Hello,

We make compact drives for labelling and packaging machines and sell them through dealers. We need a servo motor with a planetary gearbox, in line, as one unit. Dealers have no means of setting one up, so it must arrive greased, adjusted and ready to bolt on. We expect to sell 3,000 a year.

It should give 19 Nm continuously at 100 rpm, in 40 °C air, and 56 Nm for acceleration. The ratio is 15:1, because our controllers are set for it. The shaft carries 340 N sideways at the middle of its length, or 450 N pushed in from the end. Backlash should stay under 15 minutes of arc. The axes are horizontal and needn't be held with the power off.

The machine has a 40 H7 bore, 3 mm deep at least, and four M5 screws on a 52 mm circle, which reach 8 mm into the drive. The pulleys need a 14 h7 shaft, 30 mm long, with its tip 35 mm from the mounting face, a 5 x 5 x 25 key and an M5 thread in the end. Behind the face there is room for 175 mm of length, 66 mm of width and 58 mm above the shaft's axis. Please stay under 2.6 kg. Splashes and dust call for IP54.

Our amplifier runs from 230 V, gives 3.2 A continuously and 11 A at peak, and reads a two-pole resolver (7 V, 10 kHz) and a PT1000. The motor is to be rated at 210 W. Our cables end in 15 mm quick-lock plugs, nine-pole for power and twelve-pole for signals. Fitters must be able to turn the outlet by hand through 250 degrees; it may then reach beyond that room.

This is a mid-priced product, so cost matters, but not above accuracy. We are a machining and assembly shop. We can't hone hardened gear teeth, and assembly is bench work by hand.

Regards

The designer's answer:

**What the 60 mm envelope has to deliver**

At 15:1 the motor turns at 1,500 rpm. With 94% assumed for the gears it should give 19 / (15 x 0.94) = 1.35 Nm continuously and 4 Nm at peak. The 210 W rating allows slightly less, so I rate it at 1.33 Nm: 1.33 x 157 rad/s = 209 W. The hard cases are the 56 Nm peak through small gears, 340 N on an overhung shaft, and continuous heat in a body under 66 mm wide.

**Getting 19 Nm out of a small bore**

| Option | At the brief's limits | Verdict |
|---|---|---|
| Direct drive | 19 kPa of shear on a 30 mm bore needs 0.7 m of stack | far too long |
| One planetary stage | a 96-tooth ring needs a 7-tooth sun | too few teeth |
| Separate gearbox with coupling | wall 5, bearing 6 and clamp hub 12 add 23 mm; 18 are free | too long |
| Two stages, sun in the rotor shaft | gearbox ends 55 mm behind the face, the whole drive at 157 | chosen |

The ratio splits into 5 at the motor and 3 at the output. Output planets then sit 18 mm off centre and load their pins with 18.75 / (3 x 0.018) = 347 N. In the other order they would sit at 15 mm and carry 417 N.

**Gears that need no honing**

All teeth are straight, module 0.5. Both rings have 96 teeth, so one broach cuts both. The suns have 24 and 48 teeth, the planets 36 and 24. Suns and planets are case-hardened and their flanks left unhoned, which may cost some noise. The rings are broached in tempered steel and their teeth then nitrided 0.15 mm deep, which hardly distorts them, while quenching would call for finishing that the shop can't do. Nitrided surfaces grow, and the 0.02 mm fits have no room for that. Masking paint therefore keeps all but the teeth soft, and seats and dowel slots are finished afterwards. The flanks' own growth comes off the 0.04 mm of play between planet and ring and has still to be measured.

An output planet puts 174 N on the ring over 10.8 mm. With curvature radii of 2.05 and 8.2 mm that makes about 475 MPa, and 820 MPa at peak. Whether the teeth last at that peak isn't shown: how often do your machines accelerate? Their life must be worked out from that.

Each carrier is a one-piece cage with pins in both cheeks. The input carrier has no bearing: three planets centre it, and two bronze buttons limit its end float to 0.25 mm each way.

**A stiff shaft in 22 mm of bearings**

Two sealed 6003 stand back to back on a 2 mm lip, preloaded by a lapped shim under a retaining ring. Their centres are 12 mm apart, and the side load acts 23.5 mm ahead of the front one. The rear bearing takes 340 x 23.5 / 12 = 666 N and the front one 1,006 N. With a 6 kN rating that is 212 million turns, or 35,000 hours at 100 rpm, before preload. The 450 N push goes through ring and shim into the front bearing.

**The joint between round gearbox and square motor**

The tie screws' heads reach in to 27.9 mm from the axis, under the gear housing's 30 mm radius. One piece for gear housing and motor flange would bury them. A separate adapter takes the screws and also carries the input ring's teeth, so it costs little length. Four radial countersunk screws draw it into the gear housing.

**Peak torque, piece by piece**

| Place | Load | Result |
|---|---|---|
| Input sun's stem in the rotor | 4 Nm | holds about 13 Nm at the loosest fit |
| Output planet pin, 5 mm | 1,044 N over 11.9 mm | 127 MPa in bending |
| Front dowels, 3 mm, two | 56.4 / 0.0548 = 1,029 N each | 146 MPa in shear |
| Rear dowels, two | 20 / 0.0544 = 368 N each | 52 MPa |
| Key in the pulley | 8,000 N on 2 x 20 mm | 200 MPa: steel hubs only |

**Copper in a 54 mm stator**

A one-piece stator needs a lane for the winding needle in every slot. I split it: a star of twelve teeth is wound from outside, then slides into a yoke. Each coil has 154 turns of 0.30 mm wire, 0.352 mm over the enamel: 15.0 mm² of a 19.6 mm² envelope, or 76%. Four coils in parallel make a phase of 1.2 ohms, so 3.2 A costs 3 x 3.2² x 1.2 = 37 W cold. The price is a 0.5 mm iron bridge at each slot, which leaks some flux.

The rotor has eight poles in two rows of magnets, turned 7.5 degrees against each other to calm cogging. The air gap is 0.4 mm.

**Holding the stator when the housing is hot**

I estimate 115 °C at the housing and 145 °C in the winding. At that heat the aluminium bore outgrows the yoke by 54 x 11e-6 x 95 = 0.056 mm of its 0.08 mm grip. Tolerances can take the rest, so the stator is also bonded. The housing also outgrows its steel tie screws, which are therefore tightened to only 0.8 Nm.

**Materials and processes at 3,000 a year**

| Pieces | Material | Process and what it asks |
|---|---|---|
| Ring housing, adapter | 42CrMo4 | turned from tube, milled, broached, teeth nitrided, seats and dowel slots finished; bores beside the teeth clear the broach |
| Planets, suns | 16MnCr5 | turned, hobbed, case-hardened; seats and bores ground, flanks not |
| Output shaft | 42CrMo4 | forged with its carrier, turned, milled, journals hardened and ground |
| Input carrier | 42CrMo4 | turned, broached, milled |
| Rotor shaft; core | 42CrMo4; C45 | turned; the shaft's seats ground |
| Output flange, front shield | aluminium 6061-T6 | turned, seats that belong together in one chucking |
| Motor housing | aluminium 6063-T6 | extruded: one section all along |
| Rear housing, cover | aluminium A380 | die-cast with draft; the housing's seats machined |
| Laminations | M400-50A | stamped, 100 of each kind |
| Insulators | PPS-GF40 | moulded; gate sunk in the face that lies on the stack |
| Slot liners | PET between aramid papers | die-cut, folded |
| Connection board | FR4 | four layers |
| Washers; buttons | spring steel; phosphor bronze | stamped; turned |
| Resolver clamp | stainless 304 | laser-cut |
| Gasket; label | silicone; PET | die-cut |

Bearings, needle cages, pins, magnets, seal, resolver, sensor, hot-surface warning and the twin swivel connector are bought.

**Leads that survive the swivel**

The connector turns 150 degrees each way. All leads rise in one bundle on its axis and have slack under the rear cover, so turning twists them and hardly pulls. Three phase leads plug into the board, three pairs into the resolver and one into the sensor. Earth has its own screw.

**Bench order and service**

1. Wind and pot the stator, then shrink and bond it into the housing.
2. Build the rotor into the front shield, press in the input sun and insert the whole.
3. Add rear housing, adapter and tie screws.
4. Set the resolver to zero and clamp it; fit connector, plugs and cover.
5. Stand the motor nose up, drop in the input stage, grease, and lower the gearbox on.

All planets are captive, so nothing falls out. Four radial screws free the gearbox and four cover screws give access to resolver and plugs. The potted stator can't be repaired.

**Check against the brief**

| Target | Verdict |
|---|---|
| 19 Nm continuous | missed by 1%: 1.33 x 15 x 0.94 = 18.8 Nm; may we rate the motor at 212 W instead? Its 1.35 Nm would give 19 Nm at 3.2 A, but with nothing in reserve: the 94% and the 0.42 Nm/A must first be measured |
| Continuous duty at 40 °C | not shown: hot copper and gears make 68 W, and 0.04 m² of skin sheds about 50 W at 115 °C; what your machine's plate can take must be worked out, then tested; at 115 °C the housing can burn a hand, so it carries a hot-surface warning on the side opposite the label, and the manual must have the drive mounted out of reach: is that possible? |
| 56 Nm peak | 4 x 15 x 0.94 = 56.4 Nm, with steel pulleys only (are yours?); life of the ring teeth to be tested |
| 230 V, 3.2 A, 11 A | 0.42 x 157 / √3 = 38 V between leads, far under 230 V; at 0.42 Nm/A, 1.33 Nm takes 3.2 A and 4 Nm takes 9.5 A before saturation; to be tested |
| Resolver, PT1000; no holding | met; no brake is fitted |
| 100 rpm, 15:1, 210 W | met: 1,500 / 15, 5 x 3; 209 W, rounded to 210 |
| 340 N, 450 N | 35,000 hours calculated at 340 N; 450 N endwise counts as about 600 N, less than the front bearing's 1,006 N; at 115 °C the aluminium flange outgrows the outer rings by 35 x 11e-6 x 95 = 0.037 mm, against 0.01 mm of grip, so they must be bonded in, then tested hot |
| Backlash under 15' | 0.04/18 + 0.04/15/3 rad = 11' nominal; pin and bore tolerances alone allow 0.019 mm of needle clearance, which adds 5' and would break the limit, so pins, needles and planet bores must be matched for less; to be tested with real tolerances |
| 175 long, 66 wide, 58 above axis | met with the outlet facing forward: 157, 60, 52 mm; turned, it swings beyond, as allowed |
| 2.6 kg | 2.3 kg estimated; to be weighed |
| IP54 | to be tested; at the output only the bearing's own seal closes the gearbox; if it leaks, a lip seal must be added |
| Machine, shaft and cable interfaces | met in size and pole count; the flange's M5 threads are 9 mm deep for 8 mm of screw; the 3 mm pilot needs a minus tolerance, or it may bottom |
| Outlet turns 250° | met: 300° |
| Ready to bolt on | met by the bench order and the lapped shim: greased, resolver zeroed, output bearings preloaded |
| Mid price | not costed; the stator takes much handwork, whose hours must be priced before release |

Other weak spots: unhoned teeth may be heard, and only 0.65 mm of the gear housing's skirt stands outside the flange screws' heads.

The ring teeth hold up the release: they must be tested for life as nitrided.

design.py (build123d, millimetres) builds the pieces and their assembly, and ends with product, the parts list, where each made piece names the folder of its shop programs. Its other words: bodies: what moves as one, the first standing still; joins: how the copies of a body hold; joints: a tree, each at 0 in the pose drawn; holds_by: the pair that keeps a setting, or hand, or load; couples: gears, screws, belts and cables; cables: drawn only; order: each copy with the way it comes from, and how far; show: about six seconds of the product at work; stands: false if it is held, hung or bolted down; mounted: what a wall, door or bench holds; planet: wheels on a carrier; in_place: wound, tied or threaded where it sits; carries: the load of its use; yearly: how many are made in a year; spec: the ratings, loads, sizes and flows of such a product; drives: what moves each axis; tools: tool points with their payload; tolerances: datums, sizes and fits that matter, by piece. Part 1 of 3:

FILE: design.py
"""Servo gearmotor: 58 mm eight-pole synchronous motor, resolver, and a 60 mm two-stage planetary gearbox, 15:1.

Pieces are drawn with Z along the shaft and Y up. A station is a distance along Z behind the mounting face.
"""

import math
from functools import cache

from build123d import *


# ---- General
EDGE = 0.3  # edge break
LEAD = 0.5  # lead-in of seats and spigots
SLIP, CLOSE_SLIP = 0.04, 0.02  # play of a pilot, and of one that centres a ring gear, taken off the spigot
PITCH = {2.5: 0.45, 3: 0.5, 4: 0.7, 5: 0.8}  # ISO 261 coarse threads
TAP_DRILL = {2.5: 2.05, 3: 2.5, 4: 3.3, 5: 4.2}
DRILL_POINT, JIG_POINT = 140, 118
ON_END = (Align.CENTER, Align.CENTER, Align.MIN)

# ---- Output face: 40 h7 pilot, four M5 on a 52 circle, 14 h7 shaft with a DIN 6885 key and a DIN 332 M5 centre
GEAR_D = 60
AXIS_HEIGHT = GEAR_D / 2
PILOT_D, PILOT_FRONT = 40, -3
MOUNT_CIRCLE, MOUNT_M, MOUNT_THREAD, MOUNT_DRILL, MOUNT_MOUTH = 52, 5, 9, 10.5, 5.8
SHAFT_D, SHAFT_TIP, SHAFT_STEP = 14, -35, -5
CENTRE_M, CENTRE_THREAD, CENTRE_DRILL, CENTRE_MOUTH = 5, 12.5, 16, 8
KEY_W, KEY_L, KEY_SUNK, KEY_GRIP = 5, 25, 3, 0.03  # a tight seat, P9
KEY_AT = (SHAFT_TIP + SHAFT_STEP) / 2
KEY_ANGLE = -45
TAPE_FRONT, TAPE_W, TAPE_T = -30, 19, 0.25

# ---- Bearings and retaining rings
OUT_BEARING = (17, 35, 10)  # 6003: bore, outside, width
ROTOR_BEARING = (12, 24, 6)  # 6901
BEARING_GRIP = 0.01
OUT_SHAFT_RING = (16.2, 1, 2.3, 3.8, 1.7)  # DIN 471 17: groove, thickness, back, lug, eye
ROTOR_SHAFT_RING = (11.5, 1, 1.8, 3.3, 1.7)  # DIN 471 12
ROTOR_BORE_RING = (25.2, 1.2, 2.6, 4.4, 2)  # DIN 472 24
GROOVE_PLAY = 0.1
SHIM_D, SHIM_T = 24, 0.5  # DIN 988, lapped to suit: it preloads the output bearings against each other with 100 to 200 N

# ---- Gears
MODULE, PRESSURE_ANGLE, THINNING = 0.5, 20, 0.02  # each tooth is thinned for backlash
RING_TEETH, PLANETS = 96, 3
IN_SUN_TEETH, IN_PLANET_TEETH, IN_FACE = 24, 36, 7.9
OUT_SUN_TEETH, OUT_PLANET_TEETH, OUT_FACE = 48, 24, 10.8
IN_RATIO, OUT_RATIO = 1 + RING_TEETH / IN_SUN_TEETH, 1 + RING_TEETH / OUT_SUN_TEETH
IN_ORBIT, OUT_ORBIT = MODULE * (IN_SUN_TEETH + IN_PLANET_TEETH) / 2, MODULE * (OUT_SUN_TEETH + OUT_PLANET_TEETH) / 2
PLANET_ANGLES = [90 + k * 360 / PLANETS for k in range(PLANETS)]
PIN_D, PIN_HOLE, CAGE_D = 5, 4.98, 8  # a needle cage needs a 5 h5 pin and an 8 G6 bore, so the hole takes the interference
IN_CAGE_L, OUT_CAGE_L = 7.8, 9.8
WASHER_D, WASHER_BORE, WASHER_T, PLANET_PLAY = 10, 5.1, 0.5, 0.1

# ---- Carriers: each is a cage in one piece, with a window for each planet and its pins in both cheeks
WINDOW_D, PIN_SUNK, PIN_VENT, SUN_RELIEF = 40, 0.2, 3, 0.3  # a pin stops on the floor of its seat, below the rear face
OUT_CARRIER_D, OUT_CARRIER_BORE, OUT_WINDOW_R, OUT_PIN_L = 46, 26, 31, 17
OUT_CARRIER_FRONT, OUT_WINDOW_FRONT, OUT_CARRIER_REAR = 21, 25, 39.4
IN_CARRIER_D, IN_CARRIER_BORE, IN_WINDOW_R, IN_PIN_L = 40, 17.4, 25, 14
IN_CARRIER_FRONT, IN_WINDOW_FRONT, IN_CARRIER_REAR = 40, 43.8, 55.2
OUT_WINDOW_REAR, IN_WINDOW_REAR = [front + face + 2 * WASHER_T + PLANET_PLAY for front, face in ((OUT_WINDOW_FRONT, OUT_FACE), (IN_WINDOW_FRONT, IN_FACE))]
OUT_PLANET_AT, IN_PLANET_AT = [front + WASHER_T + PLANET_PLAY / 2 for front in (OUT_WINDOW_FRONT, IN_WINDOW_FRONT)]

# ---- Output flange and shaft
FLANGE_REAR = 13
FLANGE_SPIGOT_D, FLANGE_END = 49.6, 20
BEARINGS_AT = -1.5
FLANGE_LIP_D, FLANGE_LIP_W, SHAFT_SHOULDER_D = 31, 2, 21  # the bearings stand back to back on a lip of the flange
OUT_BEARING_STATIONS = [BEARINGS_AT, BEARINGS_AT + OUT_BEARING[2] + FLANGE_LIP_W]
BEARINGS_END = OUT_BEARING_STATIONS[1] + OUT_BEARING[2]
DOWEL_D, DOWEL_L, DOWEL_R, DOWEL_DRILL = 3, 8, 27.2, 5  # ISO 2338; two at each end of the ring housing take the peak torque
FRONT_DOWEL_R, FRONT_SLOT_L, FRONT_SLOT_DEPTH = 27.4, 3.4, 4.5  # the spigot centres, so the flange's dowels stand in radial slots and only clock
DOWEL_SLOT_W = DOWEL_D + CLOSE_SLIP
REAR_DOWEL_ANGLES, DOWEL_ROOM_D, DOWEL_SLOT_DEPTH = [63, 243], 4, 4
WALL_M, WALL_L, WALL_R, WALL_HOLE, WALL_THREAD, WALL_DRILL = 2.5, 30, 27, 2.7, 6, 7  # screws through the ring's wall into the flange
WALL_ANGLES = [18 + 90 * k for k in range(4)]
HEAD_ROOM_D, NOTCH_W, NOTCH_DEPTH = 4.7, 6, 2.6  # room for their heads in the skirt and in the adapter's spigot

# ---- Suns; the output sun floats with the input carrier between two bronze buttons
BUTTON_D, BUTTON_T, BUTTON_SHANK, BUTTON_BORE, BUTTON_GRIP, END_PLAY = 8, 0.5, 3, 2, 0.03, 0.25
OUT_SUN_FRONT, OUT_SUN_REAR = OUT_WINDOW_FRONT - SUN_RELIEF + END_PLAY + BUTTON_T, IN_WINDOW_FRONT - SUN_RELIEF
HUB_D, HUB_FLATS, HUB_GRIP, OUT_SUN_BORE = 17, 14, 0.05, 6  # pressed in, with two flats for the peak torque
OUT_SUN_TURN, IN_SUN_TURN = 180 / OUT_SUN_TEETH, 180 / IN_SUN_TEETH  # a gap faces each planet
IN_SUN_FRONT = OUT_SUN_REAR + BUTTON_T + END_PLAY
STEM_D, STEM_GRIP, STEM_L = 6, 0.03, 17  # ground h6, in an H6 hole; holds over three times the motor's peak torque

# ---- Ring housing and adapter
RING_REAR, ADAPTER_REAR = 48.5, 55
RING_TEETH_FRONT, RING_TEETH_REAR = 21.5, 38
RING_BORE = MODULE * (RING_TEETH - 2)
SKIRT_BORE = 55.4
SPIGOT_FRONT, SPIGOT_BORE, ADAPTER_TEETH_FRONT, ADAPTER_TEETH_REAR = 38.3, 49.4, 43.8, 53
RADIAL_AT, RADIAL_M, RADIAL_L, RADIAL_HEAD, RADIAL_HOLE = 42, 3, 6, 6.72, 3.4  # ISO 10642
RADIAL_DRAW = 0.1  # the sinks lie ahead of the threads, so that the heads draw the joint faces together
RADIAL_SINK_D = RADIAL_HEAD + 2 * RADIAL_DRAW
RADIAL_ANGLES = [0, 90, 180, 270]
COLLAR_D = 55

# ---- Motor outline and tie screws
FRAME, ROUND_D, RIDGE, RIDGE_EDGE, RIDGE_FOOT = 58, 57.8, 38, 0.8, 2.5
HOUSING_REAR = 123.5
TIE_X, TIE_Y, TIE_M, TIE_L, TIE_HOLE, TIE_POCKET, TIE_SEAT = 26, 16.2, 3, 80, 3.4, 5.8, 51.7
TIE_SPOTS = [(sx * TIE_X, sy * TIE_Y) for sx in (1, -1) for sy in (1, -1)]
TIE_THREAD, TIE_DRILL, TIE_THREADED = 9, 10.5, 18
LABEL_L, LABEL_H, LABEL_T, LABEL_R, LABEL_AT = 60, 25, 0.1, 1.5, 90.5
WARNING_R = 14.4  # a triangle of 25 a side

# ---- Stator: a star of teeth is wound from outside, and then slides into its yoke
STATOR_D, STATOR_BORE, STATOR_GRIP, SLOTS = 54, 30, 0.08, 12  # the grip centres the stator; a hot housing lets it go, so it is bonded too
SHEET_T, SHEETS, STACK_FRONT = 0.5, 100, 71
STACK_L = SHEET_T * SHEETS
STACK_REAR, STACK_MIDDLE = STACK_FRONT + STACK_L, STACK_FRONT + STACK_L / 2
TOOTH_W, TOOTH_TIP, TOOTH_PLAY, YOKE_AT = 4.2, 24.5, 0.02, 23.8  # each tooth's tip is bonded in a socket of the yoke
SLOT_FLOOR, SLOT_R, BRIDGE_W, BRIDGE_T = 16, 0.4, 3, 0.5  # a thin bridge closes each slot toward the bore
HALF_SLOT = 180 / SLOTS
SLOT_ANGLES = [90 + k * 360 / SLOTS for k in range(SLOTS)]
LINER_T, LINER_PLAY, LINER_TUCK = 0.2, 0.02, 16.6  # both flaps are tucked down between the two phases of a slot
CAP_BORE, CAP_T, CAP_H, CAP_LIP_T, CAP_DRAFT = 30.2, 2.5, 6.7, 0.9, 0.5  # end insulators
GATE_R, GATE_WELL_D, GATE_WELL_DEPTH, GATE_WELL_DRAFT = 20, 2.6, 0.7, 10  # a well under one tooth keeps the gate's vestige off the stack
LINER_L = STACK_L + 2 * CAP_T  # the liners run on through both insulators, which gives 2.5 of creepage
COIL_IN, COIL_OUT, COIL_GAP, WIRE_D = 16.4, 23.5, 0.25, 0.3  # 154 turns, 0.352 over the enamel, fill 76% of this envelope
POST_W, POST_T, POST_H, WRAP_H = 5.4, 1.6, 5.5, 0.9  # a post on each tooth carries the two pins that its coil ends on
TERMINAL_D, TERMINAL_L, TERMINAL_SUNK, TERMINAL_AT, TERMINAL_PITCH = 0.6, 6, 2.5, 24.55, 3.2
TERMINAL_RIBS, TERMINAL_RIB_D = 4, 0.67  # a pin's hole has the shank's size, and only the ribs on its foot bite into the brittle post
POTTING_D, FRONT_POTTING_H, REAR_POTTING_H = 51.8, 7.5, 9.8  # epoxy covers the coil heads and the board
HOUSING_BORE, REAR_PILOT_D, REAR_PILOT_AT = 52.4, 55.4, 121.3
BOND_L, BOND_DEPTH, BOND_RAMP = 10, 0.1, 2  # a shallow band in the stator's seat keeps its epoxy from being wiped off
BOND_FRONT, BOND_REAR = STACK_MIDDLE - BOND_L / 2, STACK_MIDDLE + BOND_L / 2
STATOR_PIN_R, STATOR_PIN_ANGLE, STATOR_PIN_DRILL, STATOR_NOTCH_D = 27.5, 75, 11.5, 3.1  # a dowel, captive in the housing, guides the yoke in and keys it
BOARD_D, BOARD_BORE, BOARD_T, TERMINAL_HOLE = 51.4, 30.8, 1.6, 0.8
BOARD_AT = STACK_REAR + CAP_H
BOARD_REAR = BOARD_AT + BOARD_T
SENSOR_D, SENSOR_HOLE, SENSOR_R, SENSOR_TIP, SENSOR_NECK = 3.2, 3.3, 20.8, 126.1, 136  # over its double sleeve

# ---- Keyed sockets and plugs inside the motor: the blade's width and thickness, its depth, the socket's height, the plug's head
PHASE_PLUG, SENSOR_PLUG, RESOLVER_PLUG, SOCKET_WALL = (9, 3, 7.4, 9.9, 7.4), (3.6, 2.2, 4, 6, 2.5), (8.2, 1.8, 3, 4.4, 2), 0.7
PLUG_GRIP = 0.04  # friction lock
HEADER_R, HEADER_ANGLE, HEADER_PITCH, HEADER_PIN_D, PHASE_HOLE = 21, 120, 3, 0.9, 1.1
RESOLVER_SOCKET_R = 10.8

# ---- Rotor and front shield
POLES, MAGNET_ROWS, MAGNET_T, MAGNET_ARC = 8, 2, 3, 44
MAGNET_SKEW = 360 / math.lcm(POLES, SLOTS) / MAGNET_ROWS  # from row to row; it leaves 0.01 Nm of cogging
CORE_D, CORE_SEAT_D, CORE_GRIP, BAND_T = 22.8, 15, 0.03, 0.2
ROTOR_FRONT, TRACK_D, TRACK_END, ROTOR_SHOULDER_D, ROTOR_COLLAR_D, ROTOR_COLLAR_AT = 55, 11.9, 59.5, 15, 17, 69.3  # the bearing clears the seal's track
FRONT_BEARING_AT, REAR_BEARING_AT = 61.5, 125
FRONT_BEARING_END, REAR_BEARING_END = FRONT_BEARING_AT + ROTOR_BEARING[2], REAR_BEARING_AT + ROTOR_BEARING[2]
SHIELD_FRONT = ADAPTER_TEETH_REAR + 0.2  # the collar stays off the floor of the adapter's recess
SHIELD_RECESS_D, SHIELD_DISC_REAR, SHIELD_HUB_D, SHIELD_REAR, SHIELD_GRIP = 42, 60, 29, 70.6, 0.07  # its seat is h7, in an H7 bore
SEAL_D, SEAL_W, SEAL_AT, SEAL_STOP_D = 22, 4, 56, 20  # 12 x 22 x 4
SPRING_D, SPRING_BORE, SPRING_T, SPRING_ROOM, SPRING_FREE = 23.5, 19.5, 0.35, 1.2, 2  # 36 N as fitted, 22 N at least

# ---- Resolver, size 15
RESOLVER_D, RESOLVER_BORE, RESOLVER_CAP_D, RESOLVER_ROTOR_D, RESOLVER_SHAFT_D = 36.8, 20.6, 33, 20, 9.52
RESOLVER_GRIP = 0.03  # the seat is ground h6, for the rotor's H7 bore; this fit alone keeps the resolver's zero
RESOLVER_AT, RESOLVER_L, RESOLVER_SEAT, RESOLVER_FACE = 134.5, 16, 138, 144
CLAMP_D, CLAMP_BORE, CLAMP_T, CLAMP_X, CLAMP_EAR, CLAMP_GAP, CLAMP_TOP = 41, 34, 2, 22, 7, 0.2, 12.5
SMALL_M, SMALL_HOLE, CLOSE_HOLE = 3, 3.4, 3.2  # clamp, earth and cover screws
CLAMP_SCREW_L, EARTH_SCREW_L, COVER_SCREW_L, SMALL_THREAD, SMALL_DRILL = 8, 6, 10, 8, 9

# ---- Rear housing and cover
REAR_END, REAR_TOP, REAR_CORNER = 147, 33, 3
CAST_WALL, ROOF, CAST_STOCK, CAST_FILLET, DRAFT_OUT, DRAFT_IN = 3, 4.5, 0.4, 0.6, 1, 2.5
REAR_SPIGOT_FRONT, REAR_MOUTH_D, REAR_HUB_D, REAR_LIP_D = 121.5, 53.2, 28.4, 19
WEB_FRONT, WEB_REAR, CORNER_FLOOR = 131.5, 134, 127
CORNER_CORE = [(17.2, 27), (17.2, 23.6), (20.8, 20.4), (24.4, 21), (24.4, 27)]
SEAT_WALL_D, SEAT_STEP_D, SEAT_TOP, BOSS_R = 42, 34.6, 8, 3.2
BAY_W, BAY_LOW, BAY_TOP = 29, 19.6, 27.6
PORT_R, PORT_W, PORT_ANGLES, ROOF_RIB_R = 21.5, 8, (88, 131), 2.8  # the sockets of board and sensor pass through the web
EARTH_SPOT, EARTH_AT, EARTH_ANGLE = (13.5, 17.5), 138, 150
LUG_T, LUG_REACH, LUG_H, LUG_BARREL_D = 0.8, 4.6, 7, 2.8
LOCK_WASHER_D, LOCK_WASHER_T = 6, 0.4  # DIN 6798
GASKET_T, GASKET_SQUEEZE = 1, 0.2
COVER_FRONT = REAR_END + GASKET_T - GASKET_SQUEEZE
COVER_SEAT, COVER_REAR, COVER_INSET, CROWN_W = 150, 157, 0.5, 41
CROWN_FOOT_W, CROWN_TOP = FRAME - 3 * COVER_INSET, REAR_TOP - COVER_INSET / 2
COVER_WALL, SCALLOP_R, COVER_X, COVER_Y = 2.2, 3.4, 24.6, 14.6
COVER_SPOTS = [(sx * COVER_X, sy * COVER_Y) for sx in (1, -1) for sy in (1, -1)]

# ---- Twin connector with two 15 mm quick-lock sockets
SWIVEL_AT, SWIVEL_RANGE = 135.5, 150
SOCKET_X, SOCKET_Y, SOCKET_D, SOCKET_BORE, SOCKET_MOUTH, SOCKET_ROOT = 9.2, 42.3, 15.4, 13.8, 92, 103
CONNECTOR_LOW, CONNECTOR_TOP, CONNECTOR_REAR, FORK_AT = 35, 52, 144.5, 120
LID_W, LID_END, LID_T, LID_SCREW_AT, SEAM = 12.4, 143, 1.5, 124.5, 0.3
ARM_ROWS = [(SOCKET_ROOT, 1.1, 17.3, 34.2, 50.4, 8), (108, 2, 16.9, CONNECTOR_LOW, 51.4, 6), (FORK_AT, 3.8, 14.8, CONNECTOR_LOW, CONNECTOR_TOP, 3.2), (CONNECTOR_REAR, 1.8, 9.8, CONNECTOR_LOW, CONNECTOR_TOP, 3)]  # station, inner, outer, low, high, radius
BASE_W, BASE_T, BASE_SPOT, BASE_M, BASE_SCREW_L, BASE_HEAD = 23, 1.7, 8.5, 2.5, 6, 5.5
BASE_SPOTS = [(sx * BASE_SPOT, sz * BASE_SPOT) for sx in (1, -1) for sz in (1, -1)]
BASE_THREAD, BASE_DRILL, NECK_DRILL = 5, 5.8, 9  # the leads' hole runs through the web into its port
NECK_HOLE, NECK_D, NECK_TOP, NECK_BORE, BASE_PILOT, BASE_RING = 13, 16, 39, 11, 2, (15, 1)
INSERT_FACE, INSERT_REAR, CONTACT_TIP, CONTACT_TAIL = 99, 107, 94, 109
SIGNAL_SPOTS = [(4.8 * math.cos(math.radians(a)), 4.8 * math.sin(math.radians(a))) for a in range(15, 360, 30)]
POWER_SPOTS = [(3.9 * math.cos(math.radians(a)), 3.9 * math.sin(math.radians(a))) for a in (-5, 58, 122, 185)]
SPARE_SPOTS = [(-3.2, -3.6), (-1.3, -2), (0, -4.8), (1.3, -2), (3.2, -3.6)]
CONTACT_D, POWER_WIRE_D, SIGNAL_WIRE_D = 1, 1.5, 0.7
# The leads rise in one bundle on the swivel's axis, and each has a loop in the cover; a way is across and behind that axis
POWER_WAYS = [(0, 0.8), (-1.6, -0.8), (-1.6, 0.8), (0, -0.8)]
SIGNAL_WAYS = [(x, z) for z in (-1.2, -0.4, 0.4, 1.2) for x in (1.2, 2)]
BUNDLE_LOW, BUNDLE_HIGH, BUNDLE_BEND, LOOP_H = 25.4, 44, 6, 7
LOOP_AT = BOARD_REAR + sum(PHASE_PLUG[3:])


def polar(radius, degrees):
    return radius * math.cos(math.radians(degrees)), radius * math.sin(math.radians(degrees))


def both_sides(half):
    return [(x, -y) for x, y in half] + half[::-1]


def tip_d(teeth):
    return MODULE * (teeth + 2)


def contour(start, steps, bore=False):
    """(radius, station) points of a turned face. A step is (diameter, its end, front chamfer, rear chamfer)."""
    points, way = [], 1 if bore else -1
    for d, end, front, rear in steps:
        points += [(d / 2 + way * front, start), (d / 2, start + front)] if front else [(d / 2, start)]
        points += [(d / 2, end - rear), (d / 2 + way * rear, end)] if rear else [(d / 2, end)]
        start = end
    return points


def half_section(outside, inside=None):
    """The face between two contours, for a revolve about Z; solid to the axis without the second."""
    inside = inside or [(0, outside[0][1]), (0, outside[-1][1])]
    return Face(Wire.make_polygon([(r, 0, z) for r, z in outside + inside[::-1]]))


def band(inner, outer, front, rear):
    """The half section of a plain ring or groove."""
    return half_section([(outer / 2, front), (outer / 2, rear)], [(inner / 2, front), (inner / 2, rear)])


def point_depth(d, point=DRILL_POINT):
    return d / 2 / math.tan(math.radians(point / 2))


def drilled(d, depth, point=DRILL_POINT):
    """The room of a blind hole from z = 0 downward."""
    return Solid.revolve(half_section([(d / 2, 0), (d / 2, -depth)], [(0, 0), (0, -depth - point_depth(d, point))]), 360, Axis.Z)


def tapped(m, thread, depth):
    """The room of a blind tapped hole from z = 0 downward."""
    core = TAP_DRILL[m]
    wall = [(m / 2, 0), (m / 2, -thread), (core / 2, -thread), (core / 2, -depth)]
    return Solid.revolve(half_section(wall, [(0, 0), (0, -depth - point_depth(core))]), 360, Axis.Z)


def facing_front(station):
    return Plane((0, 0, station), x_dir=(1, 0, 0), z_dir=(0, 0, -1))


def radial(angle, radius, station):
    """A place on a radius, with its z pointing outward."""
    return Location(Plane((*polar(radius, angle), station), x_dir=(0, 0, 1), z_dir=(*polar(1, angle), 0)))


def flank(teeth, inner=False):
    """(radius, half angle) along an involute flank, outward; inner gives the gap of a ring gear."""
    pitch, alpha = MODULE * teeth / 2, math.radians(PRESSURE_ANGLE)
    base = pitch * math.cos(alpha)
    low, high = (pitch - MODULE, pitch + 1.25 * MODULE) if inner else (pitch - 1.25 * MODULE, pitch + MODULE)
    at_base = (math.pi * MODULE / 2 + (THINNING if inner else -THINNING)) / (2 * pitch) + math.tan(alpha) - alpha
    radii = [low + (high - low) * k / 6 for k in range(7)]
    rolls = [math.acos(min(base / r, 1)) for r in radii]
    return [(r, math.degrees(at_base - math.tan(a) + a)) for r, a in zip(radii, rolls)]


@cache
def gear_outline(teeth, inner=False):
    """Involute teeth with one on +X; inner gives the toothed hole of a ring gear."""
    side, step, edges = flank(teeth, inner), 360 / teeth, []
    (low, foot), (high, _) = side[0], side[-1]
    for k in range(teeth):
        up = [polar(r, k * step - a) for r, a in side]
        down = [polar(r, k * step + a) for r, a in side[::-1]]
        rise, fall = [Edge.make_three_point_arc(*p[::3]) if inner else Edge.make_spline([Vector(q) for q in p]) for p in (up, down)]
        edges += [rise, Edge.make_three_point_arc(up[-1], polar(high, k * step), down[0]),
                  fall, Edge.make_three_point_arc(down[-1], polar(low, (k + 0.5) * step), polar(low, (k + 1) * step - foot))]
    return Face(Wire(edges))


def motor_outline():
    """Four ridges on a round body."""
    with BuildSketch() as sketch:
        Circle(ROUND_D / 2)
        Rectangle(FRAME, RIDGE)
        Rectangle(RIDGE, FRAME)
        fillet([v for v in sketch.vertices() if math.hypot(v.X, v.Y) < FRAME / 2], RIDGE_FOOT)
        fillet([v for v in sketch.vertices() if math.hypot(v.X, v.Y) > FRAME / 2 + RIDGE_FOOT], RIDGE_EDGE)
    return sketch.sketch


def shield_outline(width, top, corner):
    """Round below the axis, square with rounded corners above it."""
    with BuildSketch() as sketch:
        with BuildLine():
            ThreePointArc((-width / 2, 0), (0, -width / 2), (width / 2, 0))
            FilletPolyline((width / 2, 0), (width / 2, top), (-width / 2, top), (-width / 2, 0), radius=corner)
        make_face()
    return sketch.sketch


# ---------------------------------------------------------------- Gearbox

FLANGE_SEAT_D = OUT_BEARING[1] - BEARING_GRIP
FLANGE_OUTSIDE = contour(PILOT_FRONT, [(PILOT_D - 0.01, 0, EDGE, 0), (GEAR_D, FLANGE_REAR, LEAD, 0.2), (FLANGE_SPIGOT_D - CLOSE_SLIP, FLANGE_END, 0, LEAD)])
FLANGE_INSIDE = contour(PILOT_FRONT, [(FLANGE_SEAT_D, BEARINGS_AT + OUT_BEARING[2], EDGE, 0), (FLANGE_LIP_D, OUT_BEARING_STATIONS[1], 0, 0), (FLANGE_SEAT_D, FLANGE_END, 0, LEAD)], bore=True)
MOUNT_SPOTS = [polar(MOUNT_CIRCLE / 2, 45 + 90 * k) for k in range(4)]
DOWEL_SPOTS, REAR_DOWEL_SPOTS = [(FRONT_DOWEL_R, 0), (-FRONT_DOWEL_R, 0)], [polar(DOWEL_R, a) for a in REAR_DOWEL_ANGLES]
WALL_SPOTS = [polar(WALL_R, a) for a in WALL_ANGLES]


def make_output_flange():
    with BuildPart() as part:
        revolve(half_section(FLANGE_OUTSIDE, FLANGE_INSIDE), Axis.Z)
        with Locations(facing_front(0)), Locations(*MOUNT_SPOTS):
            add(tapped(MOUNT_M, MOUNT_THREAD, MOUNT_DRILL), mode=Mode.SUBTRACT)
            CounterSinkHole(TAP_DRILL[MOUNT_M] / 2, MOUNT_MOUTH / 2, MOUNT_THREAD, 90)
        with Locations((0, 0, FLANGE_REAR)):
            with Locations(*DOWEL_SPOTS):
                add(drilled(DOWEL_D, DOWEL_DRILL), mode=Mode.SUBTRACT)
            with Locations(*WALL_SPOTS):
                add(tapped(WALL_M, WALL_THREAD, WALL_DRILL), mode=Mode.SUBTRACT)
    return part.part


def cut_cage(window_r, window_front, window_rear, spots, front, rear, pin_l):
    """Cuts the planets' windows and the pins' vented seats in the carrier in hand."""
    with Locations((0, 0, window_front)), PolarLocations(window_r, PLANETS, PLANET_ANGLES[0]):
        Cylinder(WINDOW_D / 2, window_rear - window_front, align=ON_END, mode=Mode.SUBTRACT)
    with Locations((0, 0, rear)), Locations(*spots):
        CounterBoreHole(PIN_VENT / 2, PIN_HOLE / 2, pin_l + PIN_SUNK, rear - front)
        CounterSinkHole(PIN_HOLE / 2, PIN_HOLE / 2 + EDGE, rear - window_rear, 90)


SHAFT_OUTSIDE = contour(SHAFT_TIP, [(SHAFT_D, SHAFT_STEP, 0.8, 0), (OUT_BEARING[0] + BEARING_GRIP, BEARINGS_END, LEAD, 0),
                                    (SHAFT_SHOULDER_D, OUT_CARRIER_FRONT, 0, 0), (OUT_CARRIER_D, OUT_CARRIER_REAR, EDGE, EDGE)])
SHAFT_RING_AT = BEARINGS_AT - SHIM_T - OUT_SHAFT_RING[1]
SHAFT_GROOVE = (SHAFT_RING_AT, SHAFT_RING_AT + OUT_SHAFT_RING[1] + GROOVE_PLAY)
SUN_POCKET = contour(OUT_WINDOW_FRONT - SUN_RELIEF, [(OUT_CARRIER_BORE, OUT_CARRIER_REAR, 0, LEAD)], bore=True)
OUT_PIN_SPOTS = [polar(OUT_ORBIT, a) for a in PLANET_ANGLES]
OUT_CAGE = (OUT_WINDOW_R, OUT_WINDOW_FRONT, OUT_WINDOW_REAR, OUT_PIN_SPOTS, OUT_CARRIER_FRONT, OUT_CARRIER_REAR, OUT_PIN_L)


def make_output_shaft():
    """Shaft and output carrier in one piece."""
    with BuildPart() as part:
        revolve(half_section(SHAFT_OUTSIDE), Axis.Z)
        revolve(band(OUT_SHAFT_RING[0], SHAFT_SHOULDER_D, *SHAFT_GROOVE), Axis.Z, mode=Mode.SUBTRACT)
        revolve(half_section(SUN_POCKET), Axis.Z, mode=Mode.SUBTRACT)
        cut_cage(*OUT_CAGE)
        with Locations(facing_front(SHAFT_TIP)):
            add(tapped(CENTRE_M, CENTRE_THREAD, CENTRE_DRILL), mode=Mode.SUBTRACT)
            CounterSinkHole(TAP_DRILL[CENTRE_M] / 2, CENTRE_MOUTH / 2, CENTRE_THREAD, 60)
        with BuildSketch(Plane(radial(KEY_ANGLE, SHAFT_D / 2, KEY_AT))):
            SlotOverall(KEY_L, KEY_W - KEY_GRIP)
        extrude(amount=-KEY_SUNK, mode=Mode.SUBTRACT)
    return part.part


RING_OUTSIDE = contour(FLANGE_REAR, [(GEAR_D, RING_REAR, 0.2, 0.2)])
RING_INSIDE = contour(FLANGE_REAR, [(FLANGE_SPIGOT_D, RING_TEETH_FRONT, EDGE, 0), (RING_BORE, RING_TEETH_REAR, EDGE, EDGE), (SKIRT_BORE, RING_REAR, 0, EDGE)], bore=True)


def front_dowel_slots():
    with BuildSketch() as sketch:
        with Locations(*DOWEL_SPOTS):
            SlotOverall(FRONT_SLOT_L, DOWEL_SLOT_W)
    return sketch.sketch


def make_ring_housing():
    with BuildPart() as part:
        revolve(half_section(RING_OUTSIDE, RING_INSIDE), Axis.Z)
        extrude(Pos(0, 0, RING_TEETH_FRONT) * gear_outline(RING_TEETH, True), RING_TEETH_REAR - RING_TEETH_FRONT, (0, 0, 1), mode=Mode.SUBTRACT)
        with Locations(*[radial(a, GEAR_D / 2, RADIAL_AT - RADIAL_DRAW) for a in RADIAL_ANGLES]):
            CounterSinkHole(RADIAL_HOLE / 2, RADIAL_SINK_D / 2, GEAR_D - SKIRT_BORE, 90)
        with Locations((0, 0, RING_REAR)), Locations(*WALL_SPOTS):
            CounterBoreHole(WALL_HOLE / 2, HEAD_ROOM_D / 2, RING_REAR - RING_TEETH_REAR)
        with Locations((0, 0, RING_REAR)), Locations(*REAR_DOWEL_SPOTS):
            Hole(DOWEL_ROOM_D / 2, RING_REAR - RING_TEETH_REAR)
        with Locations((0, 0, RING_TEETH_REAR)), Locations(*REAR_DOWEL_SPOTS):
            add(drilled(DOWEL_D, DOWEL_DRILL), mode=Mode.SUBTRACT)
        extrude(Pos(0, 0, FLANGE_REAR) * front_dowel_slots(), FRONT_SLOT_DEPTH, mode=Mode.SUBTRACT)
        chamfer(part.edges(Select.LAST).group_by(Axis.Z)[0], EDGE)
    return part.part


ADAPTER_SPIGOT = contour(SPIGOT_FRONT, [(SKIRT_BORE - CLOSE_SLIP, RING_REAR, LEAD, 0)])
ADAPTER_INSIDE = contour(SPIGOT_FRONT, [(SPIGOT_BORE, ADAPTER_TEETH_FRONT, EDGE, 0), (RING_BORE, ADAPTER_TEETH_REAR, EDGE, EDGE), (COLLAR_D, ADAPTER_REAR, 0, EDGE)], bore=True)


def tie_pockets():
    """Room for the heads of the tie screws, open at the ridges' corners."""
    with BuildSketch() as sketch:
        with Locations(*[(x + math.copysign(1, x), y + math.copysign(1, y)) for x, y in TIE_SPOTS]):
            RectangleRounded(TIE_POCKET + 2, TIE_POCKET + 2, TIE_POCKET / 2)
    return sketch.sketch


def make_adapter_ring():
    """Round-to-square adapter; its spigot carries the gearbox outside and the input stage's ring teeth inside."""
    with BuildPart() as part:
        extrude(Pos(0, 0, RING_REAR) * motor_outline(), ADAPTER_REAR - RING_REAR)
        revolve(half_section(ADAPTER_SPIGOT), Axis.Z)
        revolve(half_section(ADAPTER_INSIDE), Axis.Z, mode=Mode.SUBTRACT)
        extrude(Pos(0, 0, ADAPTER_TEETH_FRONT) * gear_outline(RING_TEETH, True), ADAPTER_TEETH_REAR - ADAPTER_TEETH_FRONT, (0, 0, 1), mode=Mode.SUBTRACT)
        extrude(Pos(0, 0, RING_REAR) * tie_pockets(), TIE_SEAT - RING_REAR, mode=Mode.SUBTRACT)
        with BuildSketch(Plane.XY.offset(SPIGOT_FRONT)):
            with PolarLocations(WALL_R, len(WALL_ANGLES), WALL_ANGLES[0]):
                Rectangle(2 * NOTCH_W, NOTCH_W)
        extrude(amount=NOTCH_DEPTH, mode=Mode.SUBTRACT)
        with BuildSketch(*[Plane(radial(a, DOWEL_R, SPIGOT_FRONT)) for a in REAR_DOWEL_ANGLES]):  # slots for the dowels, with a lead-in
            half = DOWEL_SLOT_W / 2
            Polygon(*both_sides([(0, half + LEAD), (LEAD, half), (DOWEL_SLOT_DEPTH, half)]), align=None)
        extrude(amount=NOTCH_W, both=True, mode=Mode.SUBTRACT)
        with Locations((0, 0, ADAPTER_REAR)), Locations(*TIE_SPOTS):
            Hole(TIE_HOLE / 2, ADAPTER_REAR - TIE_SEAT)
        with Locations(*[radial(a, SKIRT_BORE / 2, RADIAL_AT) for a in RADIAL_ANGLES]):
            Hole(RADIAL_M / 2, (SKIRT_BORE - RING_BORE) / 2)
    return part.part


def planet_blank(teeth, face):
    return contour(0, [(tip_d(teeth), face, EDGE, EDGE)]), contour(0, [(CAGE_D, face, EDGE, EDGE)], bore=True)


def planet(teeth, face):
    with BuildPart() as part:
        revolve(half_section(*planet_blank(teeth, face)), Axis.Z)
        cut_teeth(teeth, 0, face)
    return part.part


def cut_teeth(teeth, front, rear):
    """Cuts the gaps of a spur gear from the blank in hand."""
    gaps = Face(Wire.make_circle(tip_d(teeth) / 2 + MODULE)) - gear_outline(teeth)
    extrude(Pos(0, 0, front) * gaps, rear - front, (0, 0, 1), mode=Mode.SUBTRACT)


def make_output_planet():
    return planet(OUT_PLANET_TEETH, OUT_FACE)


def make_input_planet():
    return planet(IN_PLANET_TEETH, IN_FACE)


OUT_SUN_OUTSIDE = contour(OUT_SUN_FRONT, [(tip_d(OUT_SUN_TEETH), IN_CARRIER_FRONT, EDGE, EDGE), (HUB_D + HUB_GRIP, OUT_SUN_REAR, 0, LEAD)])
OUT_SUN_INSIDE = contour(OUT_SUN_FRONT, [(OUT_SUN_BORE, OUT_SUN_REAR, EDGE, EDGE)], bore=True)


def make_output_sun():
    with BuildPart() as part:
        revolve(half_section(OUT_SUN_OUTSIDE, OUT_SUN_INSIDE), Axis.Z)
        cut_teeth(OUT_SUN_TEETH, OUT_SUN_FRONT, IN_CARRIER_FRONT)
        with BuildSketch(Plane.XY.offset(IN_CARRIER_FRONT)):
            Rectangle(2 * HUB_D, 2 * HUB_D)
            Rectangle(HUB_FLATS + HUB_GRIP, 2 * HUB_D, mode=Mode.SUBTRACT)
        extrude(amount=OUT_SUN_REAR - IN_CARRIER_FRONT, mode=Mode.SUBTRACT)
    return part.part


BUTTON_OUTSIDE = contour(-BUTTON_SHANK, [(OUT_SUN_BORE + BUTTON_GRIP, 0, EDGE, 0), (BUTTON_D, BUTTON_T, 0, 0)])


def make_thrust_button():
    """Pressed into an end of the output sun; its bore lets grease through."""
    with BuildPart() as part:
        revolve(half_section(BUTTON_OUTSIDE), Axis.Z)
        Hole(BUTTON_BORE / 2)
    return part.part


IN_SUN_OUTSIDE = contour(IN_SUN_FRONT, [(tip_d(IN_SUN_TEETH), ROTOR_FRONT, EDGE, EDGE), (STEM_D + STEM_GRIP, ROTOR_FRONT + STEM_L, 0, LEAD)])


def make_input_sun():
    with BuildPart() as part:
        revolve(half_section(IN_SUN_OUTSIDE), Axis.Z)
        cut_teeth(IN_SUN_TEETH, IN_SUN_FRONT, ROTOR_FRONT)
    return part.part


IN_CARRIER_OUTSIDE = contour(IN_CARRIER_FRONT, [(IN_CARRIER_D, IN_CARRIER_REAR, EDGE, EDGE)])
IN_CARRIER_INSIDE = contour(IN_CARRIER_FRONT, [(HUB_FLATS, OUT_SUN_REAR, LEAD, 0), (IN_CARRIER_BORE, IN_CARRIER_REAR, 0, LEAD)], bore=True)
IN_PIN_SPOTS = [polar(IN_ORBIT, a) for a in PLANET_ANGLES]
IN_CAGE = (IN_WINDOW_R, IN_WINDOW_FRONT, IN_WINDOW_REAR, IN_PIN_SPOTS, IN_CARRIER_FRONT, IN_CARRIER_REAR, IN_PIN_L)


def hub_hole():
    with BuildSketch() as sketch:
        Circle(HUB_D / 2)
        Rectangle(HUB_FLATS, 2 * HUB_D, rotation=OUT_SUN_TURN, mode=Mode.INTERSECT)
    return sketch.sketch


def make_input_carrier():
    hole = hub_hole()
    with BuildPart() as part:
        revolve(half_section(IN_CARRIER_OUTSIDE, IN_CARRIER_INSIDE), Axis.Z)
        extrude(Pos(0, 0, IN_CARRIER_FRONT) * hole, OUT_SUN_REAR - IN_CARRIER_FRONT, mode=Mode.SUBTRACT)
        cut_cage(*IN_CAGE)
    return part.part


def flat_ring(outer, bore, thickness):
    with BuildPart() as part:
        with BuildSketch():
            Circle(outer / 2)
            Circle(bore / 2, mode=Mode.SUBTRACT)
        extrude(amount=thickness)
    return part.part


def make_planet_washer():
    return flat_ring(WASHER_D, WASHER_BORE, WASHER_T)


# ---------------------------------------------------------------- Motor

SHIELD_OUTSIDE = contour(SHIELD_FRONT, [(COLLAR_D - SLIP, ADAPTER_REAR, EDGE, 0), (HOUSING_BORE + SHIELD_GRIP, SHIELD_DISC_REAR, 0, LEAD), (SHIELD_HUB_D, SHIELD_REAR, 0, EDGE)])
SHIELD_INSIDE = contour(SHIELD_FRONT, [(SHIELD_RECESS_D, SEAL_AT, EDGE, 0), (SEAL_D, SEAL_AT + SEAL_W, LEAD, 0), (SEAL_STOP_D, FRONT_BEARING_AT, 0, 0), (ROTOR_BEARING[1], SHIELD_REAR, 0, EDGE)], bore=True)
SHIELD_SEAT_AT = (ADAPTER_REAR + SHIELD_DISC_REAR) / 2
SHIELD_GROOVE = (FRONT_BEARING_END, FRONT_BEARING_END + ROTOR_BORE_RING[1] + GROOVE_PLAY)


def make_front_shield():
    with BuildPart() as part:
        revolve(half_section(SHIELD_OUTSIDE, SHIELD_INSIDE), Axis.Z)
        revolve(band(SEAL_STOP_D, ROTOR_BORE_RING[0], *SHIELD_GROOVE), Axis.Z, mode=Mode.SUBTRACT)
    return part.part


HOUSING_INSIDE = contour(ADAPTER_REAR, [(HOUSING_BORE, STACK_FRONT, EDGE, 0), (STATOR_D, REAR_PILOT_AT, 0, EDGE), (REAR_PILOT_D, HOUSING_REAR, 0, 0)], bore=True)
BOND_BAND = [(STATOR_D / 2, BOND_FRONT - BOND_RAMP), (STATOR_D / 2 + BOND_DEPTH, BOND_FRONT), (STATOR_D / 2 + BOND_DEPTH, BOND_REAR), (STATOR_D / 2, BOND_REAR + BOND_RAMP)]
STATOR_PIN_SPOT = polar(STATOR_PIN_R, STATOR_PIN_ANGLE)


def housing_section():
    with BuildSketch() as sketch:
        add(motor_outline())
        with Locations(*TIE_SPOTS):
            Circle(TIE_HOLE / 2, mode=Mode.SUBTRACT)
    return sketch.sketch


def make_motor_housing():
    with BuildPart() as part:
        extrude(Pos(0, 0, ADAPTER_REAR) * housing_section(), HOUSING_REAR - ADAPTER_REAR)
        revolve(half_section(HOUSING_INSIDE), Axis.Z, mode=Mode.SUBTRACT)
        revolve(half_section(BOND_BAND), Axis.Z, mode=Mode.SUBTRACT)
        with Locations((*STATOR_PIN_SPOT, HOUSING_REAR)):
            add(drilled(DOWEL_D, STATOR_PIN_DRILL, JIG_POINT), mode=Mode.SUBTRACT)
    return part.part


def in_slot(along, across):
    """A point given along and across a tooth, as it lies in the slot beside it, which runs along +X."""
    cos, sin = polar(1, HALF_SLOT)
    return along * cos + across * sin, along * sin - across * cos


def slot_corners(inset=0.0):
    """One side of a slot, inset from the iron: the corners that its tooth makes with the floor and with the yoke."""
    cos, sin = polar(1, HALF_SLOT)
    side = TOOTH_W / 2 + inset
    return [in_slot((SLOT_FLOOR + inset - side * sin) / cos, side), in_slot(YOKE_AT - inset, side)]


def slot_outline():
    """The room between two teeth, open outward."""
    with BuildSketch() as sketch:
        Polygon(*both_sides([slot_corners()[0], in_slot(STATOR_D / 2, TOOTH_W / 2)]), align=None)
        fillet(sketch.vertices().group_by(Axis.X)[0], SLOT_R)
    return sketch.sketch


def star_outline(bore, tip):
    """Twelve teeth on a ring, with a slot on +X."""
    slot = slot_outline()
    with BuildSketch() as sketch:
        RegularPolygon(tip, SLOTS, major_radius=False)
        Circle(bore / 2, mode=Mode.SUBTRACT)
        with PolarLocations(0, SLOTS):
            add(slot, mode=Mode.SUBTRACT)
    return sketch.sketch


def bridge_notch():
    """Thins the ring under a slot, so that it saturates."""
    with BuildSketch() as sketch:
        with Locations((SLOT_FLOOR, 0)):
            Rectangle(BRIDGE_W, BRIDGE_W)
        Circle(STATOR_BORE / 2 + BRIDGE_T, mode=Mode.SUBTRACT)
    return sketch.sketch


def make_star_lamination():
    star, notch = star_outline(STATOR_BORE, TOOTH_TIP - TOOTH_PLAY), bridge_notch()
    with BuildPart() as part:
        with BuildSketch():
            add(star)
            with PolarLocations(0, SLOTS):
                add(notch, mode=Mode.SUBTRACT)
        extrude(amount=SHEET_T)
    return part.part


def yoke_hole():
    """A flat over each coil, with a socket for the tooth in its middle."""
    with BuildSketch() as sketch:
        RegularPolygon(YOKE_AT, SLOTS, major_radius=False)
        with PolarLocations(YOKE_AT, SLOTS, HALF_SLOT):
            Rectangle(2 * (TOOTH_TIP - YOKE_AT), TOOTH_W + 2 * TOOTH_PLAY)
    return sketch.sketch


def make_yoke_lamination():
    hole = yoke_hole()
    with BuildPart() as part:
        with BuildSketch():
            Circle((STATOR_D + STATOR_GRIP) / 2)
            add(hole, mode=Mode.SUBTRACT)
            with Locations(STATOR_PIN_SPOT):
                Circle(STATOR_NOTCH_D / 2, mode=Mode.SUBTRACT)
        extrude(amount=SHEET_T)
    return part.part


def liner_corners(inset):
    """The edges and folds of a liner, inset from its outer face: up the middle of the slot, along the yoke, down a tooth, and likewise back."""
    cos, sin = polar(1, HALF_SLOT)
    off = LINER_PLAY + inset
    return both_sides([(LINER_TUCK, off), ((YOKE_AT - off - off * sin) / cos, off), *slot_corners(off)[::-1]])


def make_slot_liner():
    """Its flaps stand open for winding and are then laid over the coils; it is made and fitted as folded"""
    outer, inner = liner_corners(0), liner_corners(LINER_T)
    with BuildPart() as part:
        with BuildSketch():
            with BuildLine():
                FilletPolyline(*outer, radius=SLOT_R)
                FilletPolyline(*inner, radius=SLOT_R - LINER_T)
                Line(outer[0], inner[0])
                Line(outer[-1], inner[-1])
            make_face()
        extrude(amount=LINER_L)
    return part.part


GATE_SPOT = polar(GATE_R, HALF_SLOT)


def gate_well():
    return Pos(*GATE_SPOT) * Solid.make_cone(GATE_WELL_D / 2, GATE_WELL_D / 2 - lean(GATE_WELL_DEPTH, GATE_WELL_DRAFT), GATE_WELL_DEPTH)


def insulator_star(tip):
    """Starts the insulator in hand: a plate that covers the teeth, and a wall that keeps the coil heads off the bore."""
    taper = lean(CAP_H - CAP_T, CAP_DRAFT)
    extrude(star_outline(CAP_BORE, tip), CAP_T)
    add(gate_well(), mode=Mode.SUBTRACT)
    revolve(half_section([(SLOT_FLOOR, CAP_T), (SLOT_FLOOR - taper, CAP_H)], [(CAP_BORE / 2, CAP_T), (CAP_BORE / 2 + taper, CAP_H)]), Axis.Z)


def make_end_insulator():
    """For the front; its lips are no wider than a tooth, so that the yoke slides over them."""
    with BuildPart() as part:
        insulator_star(COIL_OUT + CAP_LIP_T)
        with BuildSketch(Plane.XY.offset(CAP_T)):
            with PolarLocations(COIL_OUT + CAP_LIP_T / 2, SLOTS, HALF_SLOT):
                Rectangle(CAP_LIP_T, TOOTH_W)
        extrude(amount=CAP_H - CAP_T, taper=CAP_DRAFT)
    return part.part


def turned_by(point, degrees):
    cos, sin = polar(1, degrees)
    return point[0] * cos - point[1] * sin, point[0] * sin + point[1] * cos


COIL_ANGLES = [a + HALF_SLOT for a in SLOT_ANGLES]
COIL_PINS = [(TERMINAL_AT, side * TERMINAL_PITCH / 2) for side in (-1, 1)]
COIL_PADS = [[turned_by(pin, a) for pin in COIL_PINS] for a in COIL_ANGLES]
TERMINAL_SPOTS = [pad for pair in COIL_PADS for pad in pair]
HEADER_PINS = [(k * HEADER_PITCH, 0) for k in (-1, 0, 1)]
PHASE_PADS = [turned_by((HEADER_R, -x), HEADER_ANGLE) for x, _ in HEADER_PINS]  # U, V, W


def terminal_insulator_moulding():
    with BuildPart() as part:
        insulator_star(TOOTH_TIP)
        with BuildSketch():
            with PolarLocations(YOKE_AT + POST_T / 2, SLOTS, HALF_SLOT):
                Rectangle(POST_T, POST_W)
        extrude(amount=POST_H, taper=CAP_DRAFT)
    return part.part


def make_terminal_insulator():
    """For the rear; the yoke stops on its posts, and the board lies on its wall, located by the pins."""
    moulding = terminal_insulator_moulding()
    with BuildPart() as part:
        add(moulding)
        with Locations((0, 0, POST_H)), Locations(*TERMINAL_SPOTS):
            Hole(TERMINAL_D / 2, TERMINAL_SUNK)
    return part.part


def make_connection_board():
    with BuildPart() as part:
        with BuildSketch():
            Circle(BOARD_D / 2)
            Circle(BOARD_BORE / 2, mode=Mode.SUBTRACT)
            with Locations(*TERMINAL_SPOTS):
                Circle(TERMINAL_HOLE / 2, mode=Mode.SUBTRACT)
            with Locations(*PHASE_PADS):
                Circle(PHASE_HOLE / 2, mode=Mode.SUBTRACT)
            with Locations((0, SENSOR_R)):
                Circle(SENSOR_HOLE / 2, mode=Mode.SUBTRACT)
        extrude(amount=BOARD_T)
    return part.part


ROTOR_REAR = RESOLVER_AT + RESOLVER_L
# The front journal is ground to size: the sun's stem swells it by 0.006 to 0.014, which makes the bearing's fit.
ROTOR_OUTSIDE = contour(ROTOR_FRONT, [(TRACK_D, TRACK_END, LEAD, 0), (ROTOR_BEARING[0], FRONT_BEARING_END, 0, 0), (ROTOR_SHOULDER_D, ROTOR_COLLAR_AT, 0, 0), (ROTOR_COLLAR_D, STACK_FRONT, 0, 0),
                                      (CORE_SEAT_D + CORE_GRIP, REAR_BEARING_AT, 0, EDGE), (ROTOR_BEARING[0] + BEARING_GRIP, RESOLVER_AT, 0, EDGE), (RESOLVER_SHAFT_D + RESOLVER_GRIP, ROTOR_REAR, 0, LEAD)])
ROTOR_GROOVE = (FRONT_BEARING_AT - ROTOR_SHAFT_RING[1] - GROOVE_PLAY, FRONT_BEARING_AT)
STEM_DRILL = STEM_L + 2


def make_rotor_shaft():
    with BuildPart() as part:
        revolve(half_section(ROTOR_OUTSIDE), Axis.Z)
        revolve(band(ROTOR_SHAFT_RING[0], ROTOR_COLLAR_D, *ROTOR_GROOVE), Axis.Z, mode=Mode.SUBTRACT)
        with Locations(facing_front(ROTOR_FRONT)):
            add(drilled(STEM_D, STEM_DRILL), mode=Mode.SUBTRACT)
            CounterSinkHole(STEM_D / 2, STEM_D / 2 + EDGE, STEM_L, 60)
    return part.part


CORE_OUTSIDE = contour(STACK_FRONT, [(CORE_D, STACK_REAR, EDGE, EDGE)])

CORE_INSIDE = contour(STACK_FRONT, [(CORE_SEAT_D, STACK_REAR, LEAD, EDGE)], bore=True)


def make_rotor_core():
    with BuildPart() as part:
        revolve(half_section(CORE_OUTSIDE, CORE_INSIDE), Axis.Z)
    return part.part


# ---------------------------------------------------------------- Rear end

PARTING = HOUSING_REAR - CAST_STOCK
SEAT_FACE = RESOLVER_FACE - CLAMP_GAP
SPRING_FLOOR = REAR_BEARING_END + SPRING_ROOM
REAR_SPIGOT = contour(REAR_SPIGOT_FRONT, [(REAR_PILOT_D - SLIP, HOUSING_REAR, EDGE, 0)])
REAR_BEARING_SEAT = contour(REAR_BEARING_AT, [(ROTOR_BEARING[1] + 0.01, SPRING_FLOOR, EDGE, 0)], bore=True)
RESOLVER_POCKET = contour(RESOLVER_SEAT, [(RESOLVER_D + SLIP, SEAT_FACE, 0, EDGE)], bore=True)
CLAMP_ROOM_D = 2 * CLAMP_X + CLAMP_EAR + EDGE
CLAMP_SPOTS = [(CLAMP_X, 0), (-CLAMP_X, 0)]
ROOF_PLANE = Plane((0, REAR_TOP, SWIVEL_AT), x_dir=(1, 0, 0), z_dir=(0, 1, 0))


def lean(height, degrees=DRAFT_IN):
    return height * math.tan(math.radians(degrees))


def drafted(outline, start, end, degrees, radius=0.0):
    """A prism between two stations that narrows from the first to the second, where its edges may be rounded."""
    with BuildPart() as part:
        extrude(Pos(0, 0, start) * outline, abs(end - start), (0, 0, math.copysign(1, end - start)))
        walls = [f for f in part.faces() if abs(f.normal_at().Z) < 0.5]
        draft(walls, Plane((0, 0, start), z_dir=(0, 0, end - start)), degrees)
        if radius:
            fillet(part.faces().sort_by(Axis.Z)[-1 if end > start else 0].edges(), radius)
    return part.part


def rear_outline(top):
    """The motor's outline with its upper corners filled."""
    with BuildSketch() as sketch:
        add(motor_outline())
        with Locations((0, top / 2)):
            RectangleRounded(FRAME, top, REAR_CORNER)
    return sketch.sketch


def rear_room_outline():
    """The terminal room, with a boss at each cover screw and two ribs for the connector's screws."""
    with BuildSketch() as sketch:
        add(shield_outline(FRAME - 2 * CAST_WALL, REAR_TOP - ROOF, REAR_CORNER))
        with Locations(*COVER_SPOTS):
            Circle(BOSS_R, mode=Mode.SUBTRACT)
        with Locations((BASE_SPOT, REAR_TOP - ROOF), (-BASE_SPOT, REAR_TOP - ROOF)):
            Circle(ROOF_RIB_R, mode=Mode.SUBTRACT)
        fillet([v for v in sketch.vertices() if abs(abs(v.Y) - COVER_Y) < BOSS_R + 0.1 or abs(v.X) < 2 * BASE_SPOT and v.Y > 0], 1.5)
    return sketch.sketch


def roof_bay():
    """A pocket above the stator that thins the roof."""
    with BuildSketch() as sketch:
        with Locations((0, BAY_LOW)):
            RectangleRounded(BAY_W, BAY_TOP - BAY_LOW, 2, align=(Align.CENTER, Align.MIN))
        with Locations((BASE_SPOT, REAR_TOP - ROOF), (-BASE_SPOT, REAR_TOP - ROOF)):
            Circle(ROOF_RIB_R - 0.7, mode=Mode.SUBTRACT)
    return drafted(sketch.sketch, PARTING, WEB_FRONT, DRAFT_IN)


def resolver_seat_outline():
    """A wall that cradles the resolver, open at the top for the leads, with two clamp bosses tied to the sides."""
    with BuildSketch() as sketch:
        Circle(SEAT_WALL_D / 2 + lean(SEAT_FACE - WEB_REAR))
        Rectangle(FRAME - CAST_WALL, 2 * BOSS_R + 1)
        Circle(SEAT_STEP_D / 2 - lean(RESOLVER_SEAT - WEB_REAR), mode=Mode.SUBTRACT)
        with Locations((0, SEAT_TOP)):
            Rectangle(FRAME, FRAME, align=(Align.CENTER, Align.MIN), mode=Mode.SUBTRACT)
    return sketch.sketch


def rear_housing_casting():
    """The rear housing as it leaves the die, with stock on its joint faces, seats and roof."""
    end, start = REAR_END + CAST_STOCK, REAR_SPIGOT_FRONT - CAST_STOCK
    hub_front, floor = REAR_BEARING_AT - CAST_STOCK, SPRING_FLOOR - CAST_STOCK
    bore = ROTOR_BEARING[1] / 2 - CAST_STOCK
    spigot = [(REAR_PILOT_D / 2 + CAST_STOCK, start), (REAR_PILOT_D / 2 + CAST_STOCK + lean(PARTING - start), PARTING)]
    coil_room = half_section([(REAR_MOUTH_D / 2, start), (REAR_MOUTH_D / 2 - lean(WEB_FRONT - start), WEB_FRONT)],
                             [(0, start), (0, hub_front), (REAR_HUB_D / 2, hub_front), (REAR_HUB_D / 2 + lean(WEB_FRONT - hub_front), WEB_FRONT)])
    coil_room = coil_room.fillet_2d(CAST_FILLET, [v for v in coil_room.vertices() if v.Z == WEB_FRONT])
    hub_room = half_section([(bore, hub_front), (bore - lean(floor - hub_front), floor), (REAR_LIP_D / 2, floor), (REAR_LIP_D / 2 + lean(WEB_REAR - floor), WEB_REAR)])
    with BuildSketch() as corners:  # the full upper corners are cored
        for side in (1, -1):
            Polygon(*[(side * x, y) for x, y in CORNER_CORE][::side], align=None)
        fillet(corners.vertices(), CAST_FILLET + 0.6)
    with BuildSketch() as port:
        SlotArc(CenterArc((0, 0), PORT_R, PORT_ANGLES[0], PORT_ANGLES[1] - PORT_ANGLES[0], mode=Mode.PRIVATE), PORT_W)
    with BuildSketch() as spigot_gap:  # the spigot is open where the bay cuts through it
        with Locations((0, BAY_LOW)):
            Rectangle(BAY_W + 1, FRAME, align=(Align.CENTER, Align.MIN))
    with BuildSketch() as earth:
        with Locations(EARTH_SPOT):
            Circle(BOSS_R)
    with BuildPart() as part:
        add(drafted(rear_outline(REAR_TOP + CAST_STOCK + lean(end - PARTING, DRAFT_OUT)), PARTING, end, DRAFT_OUT))
        revolve(half_section(spigot), Axis.Z)
        add(drafted(spigot_gap.sketch, start, PARTING, DRAFT_IN), mode=Mode.SUBTRACT)
        add(drafted(rear_room_outline(), end, WEB_REAR, DRAFT_IN, CAST_FILLET), mode=Mode.SUBTRACT)
        for corner in corners.faces():
            add(drafted(corner, WEB_REAR, CORNER_FLOOR, DRAFT_IN, CAST_FILLET), mode=Mode.SUBTRACT)
        add(drafted(resolver_seat_outline(), WEB_REAR, SEAT_FACE + CAST_STOCK, DRAFT_IN))
        add(drafted(earth.sketch, WEB_REAR, EARTH_AT, DRAFT_IN))
        revolve([coil_room, hub_room], Axis.Z, mode=Mode.SUBTRACT)
        add(roof_bay(), mode=Mode.SUBTRACT)
        add(drafted(port.sketch, WEB_REAR, WEB_FRONT, DRAFT_IN), mode=Mode.SUBTRACT)
    return part.part
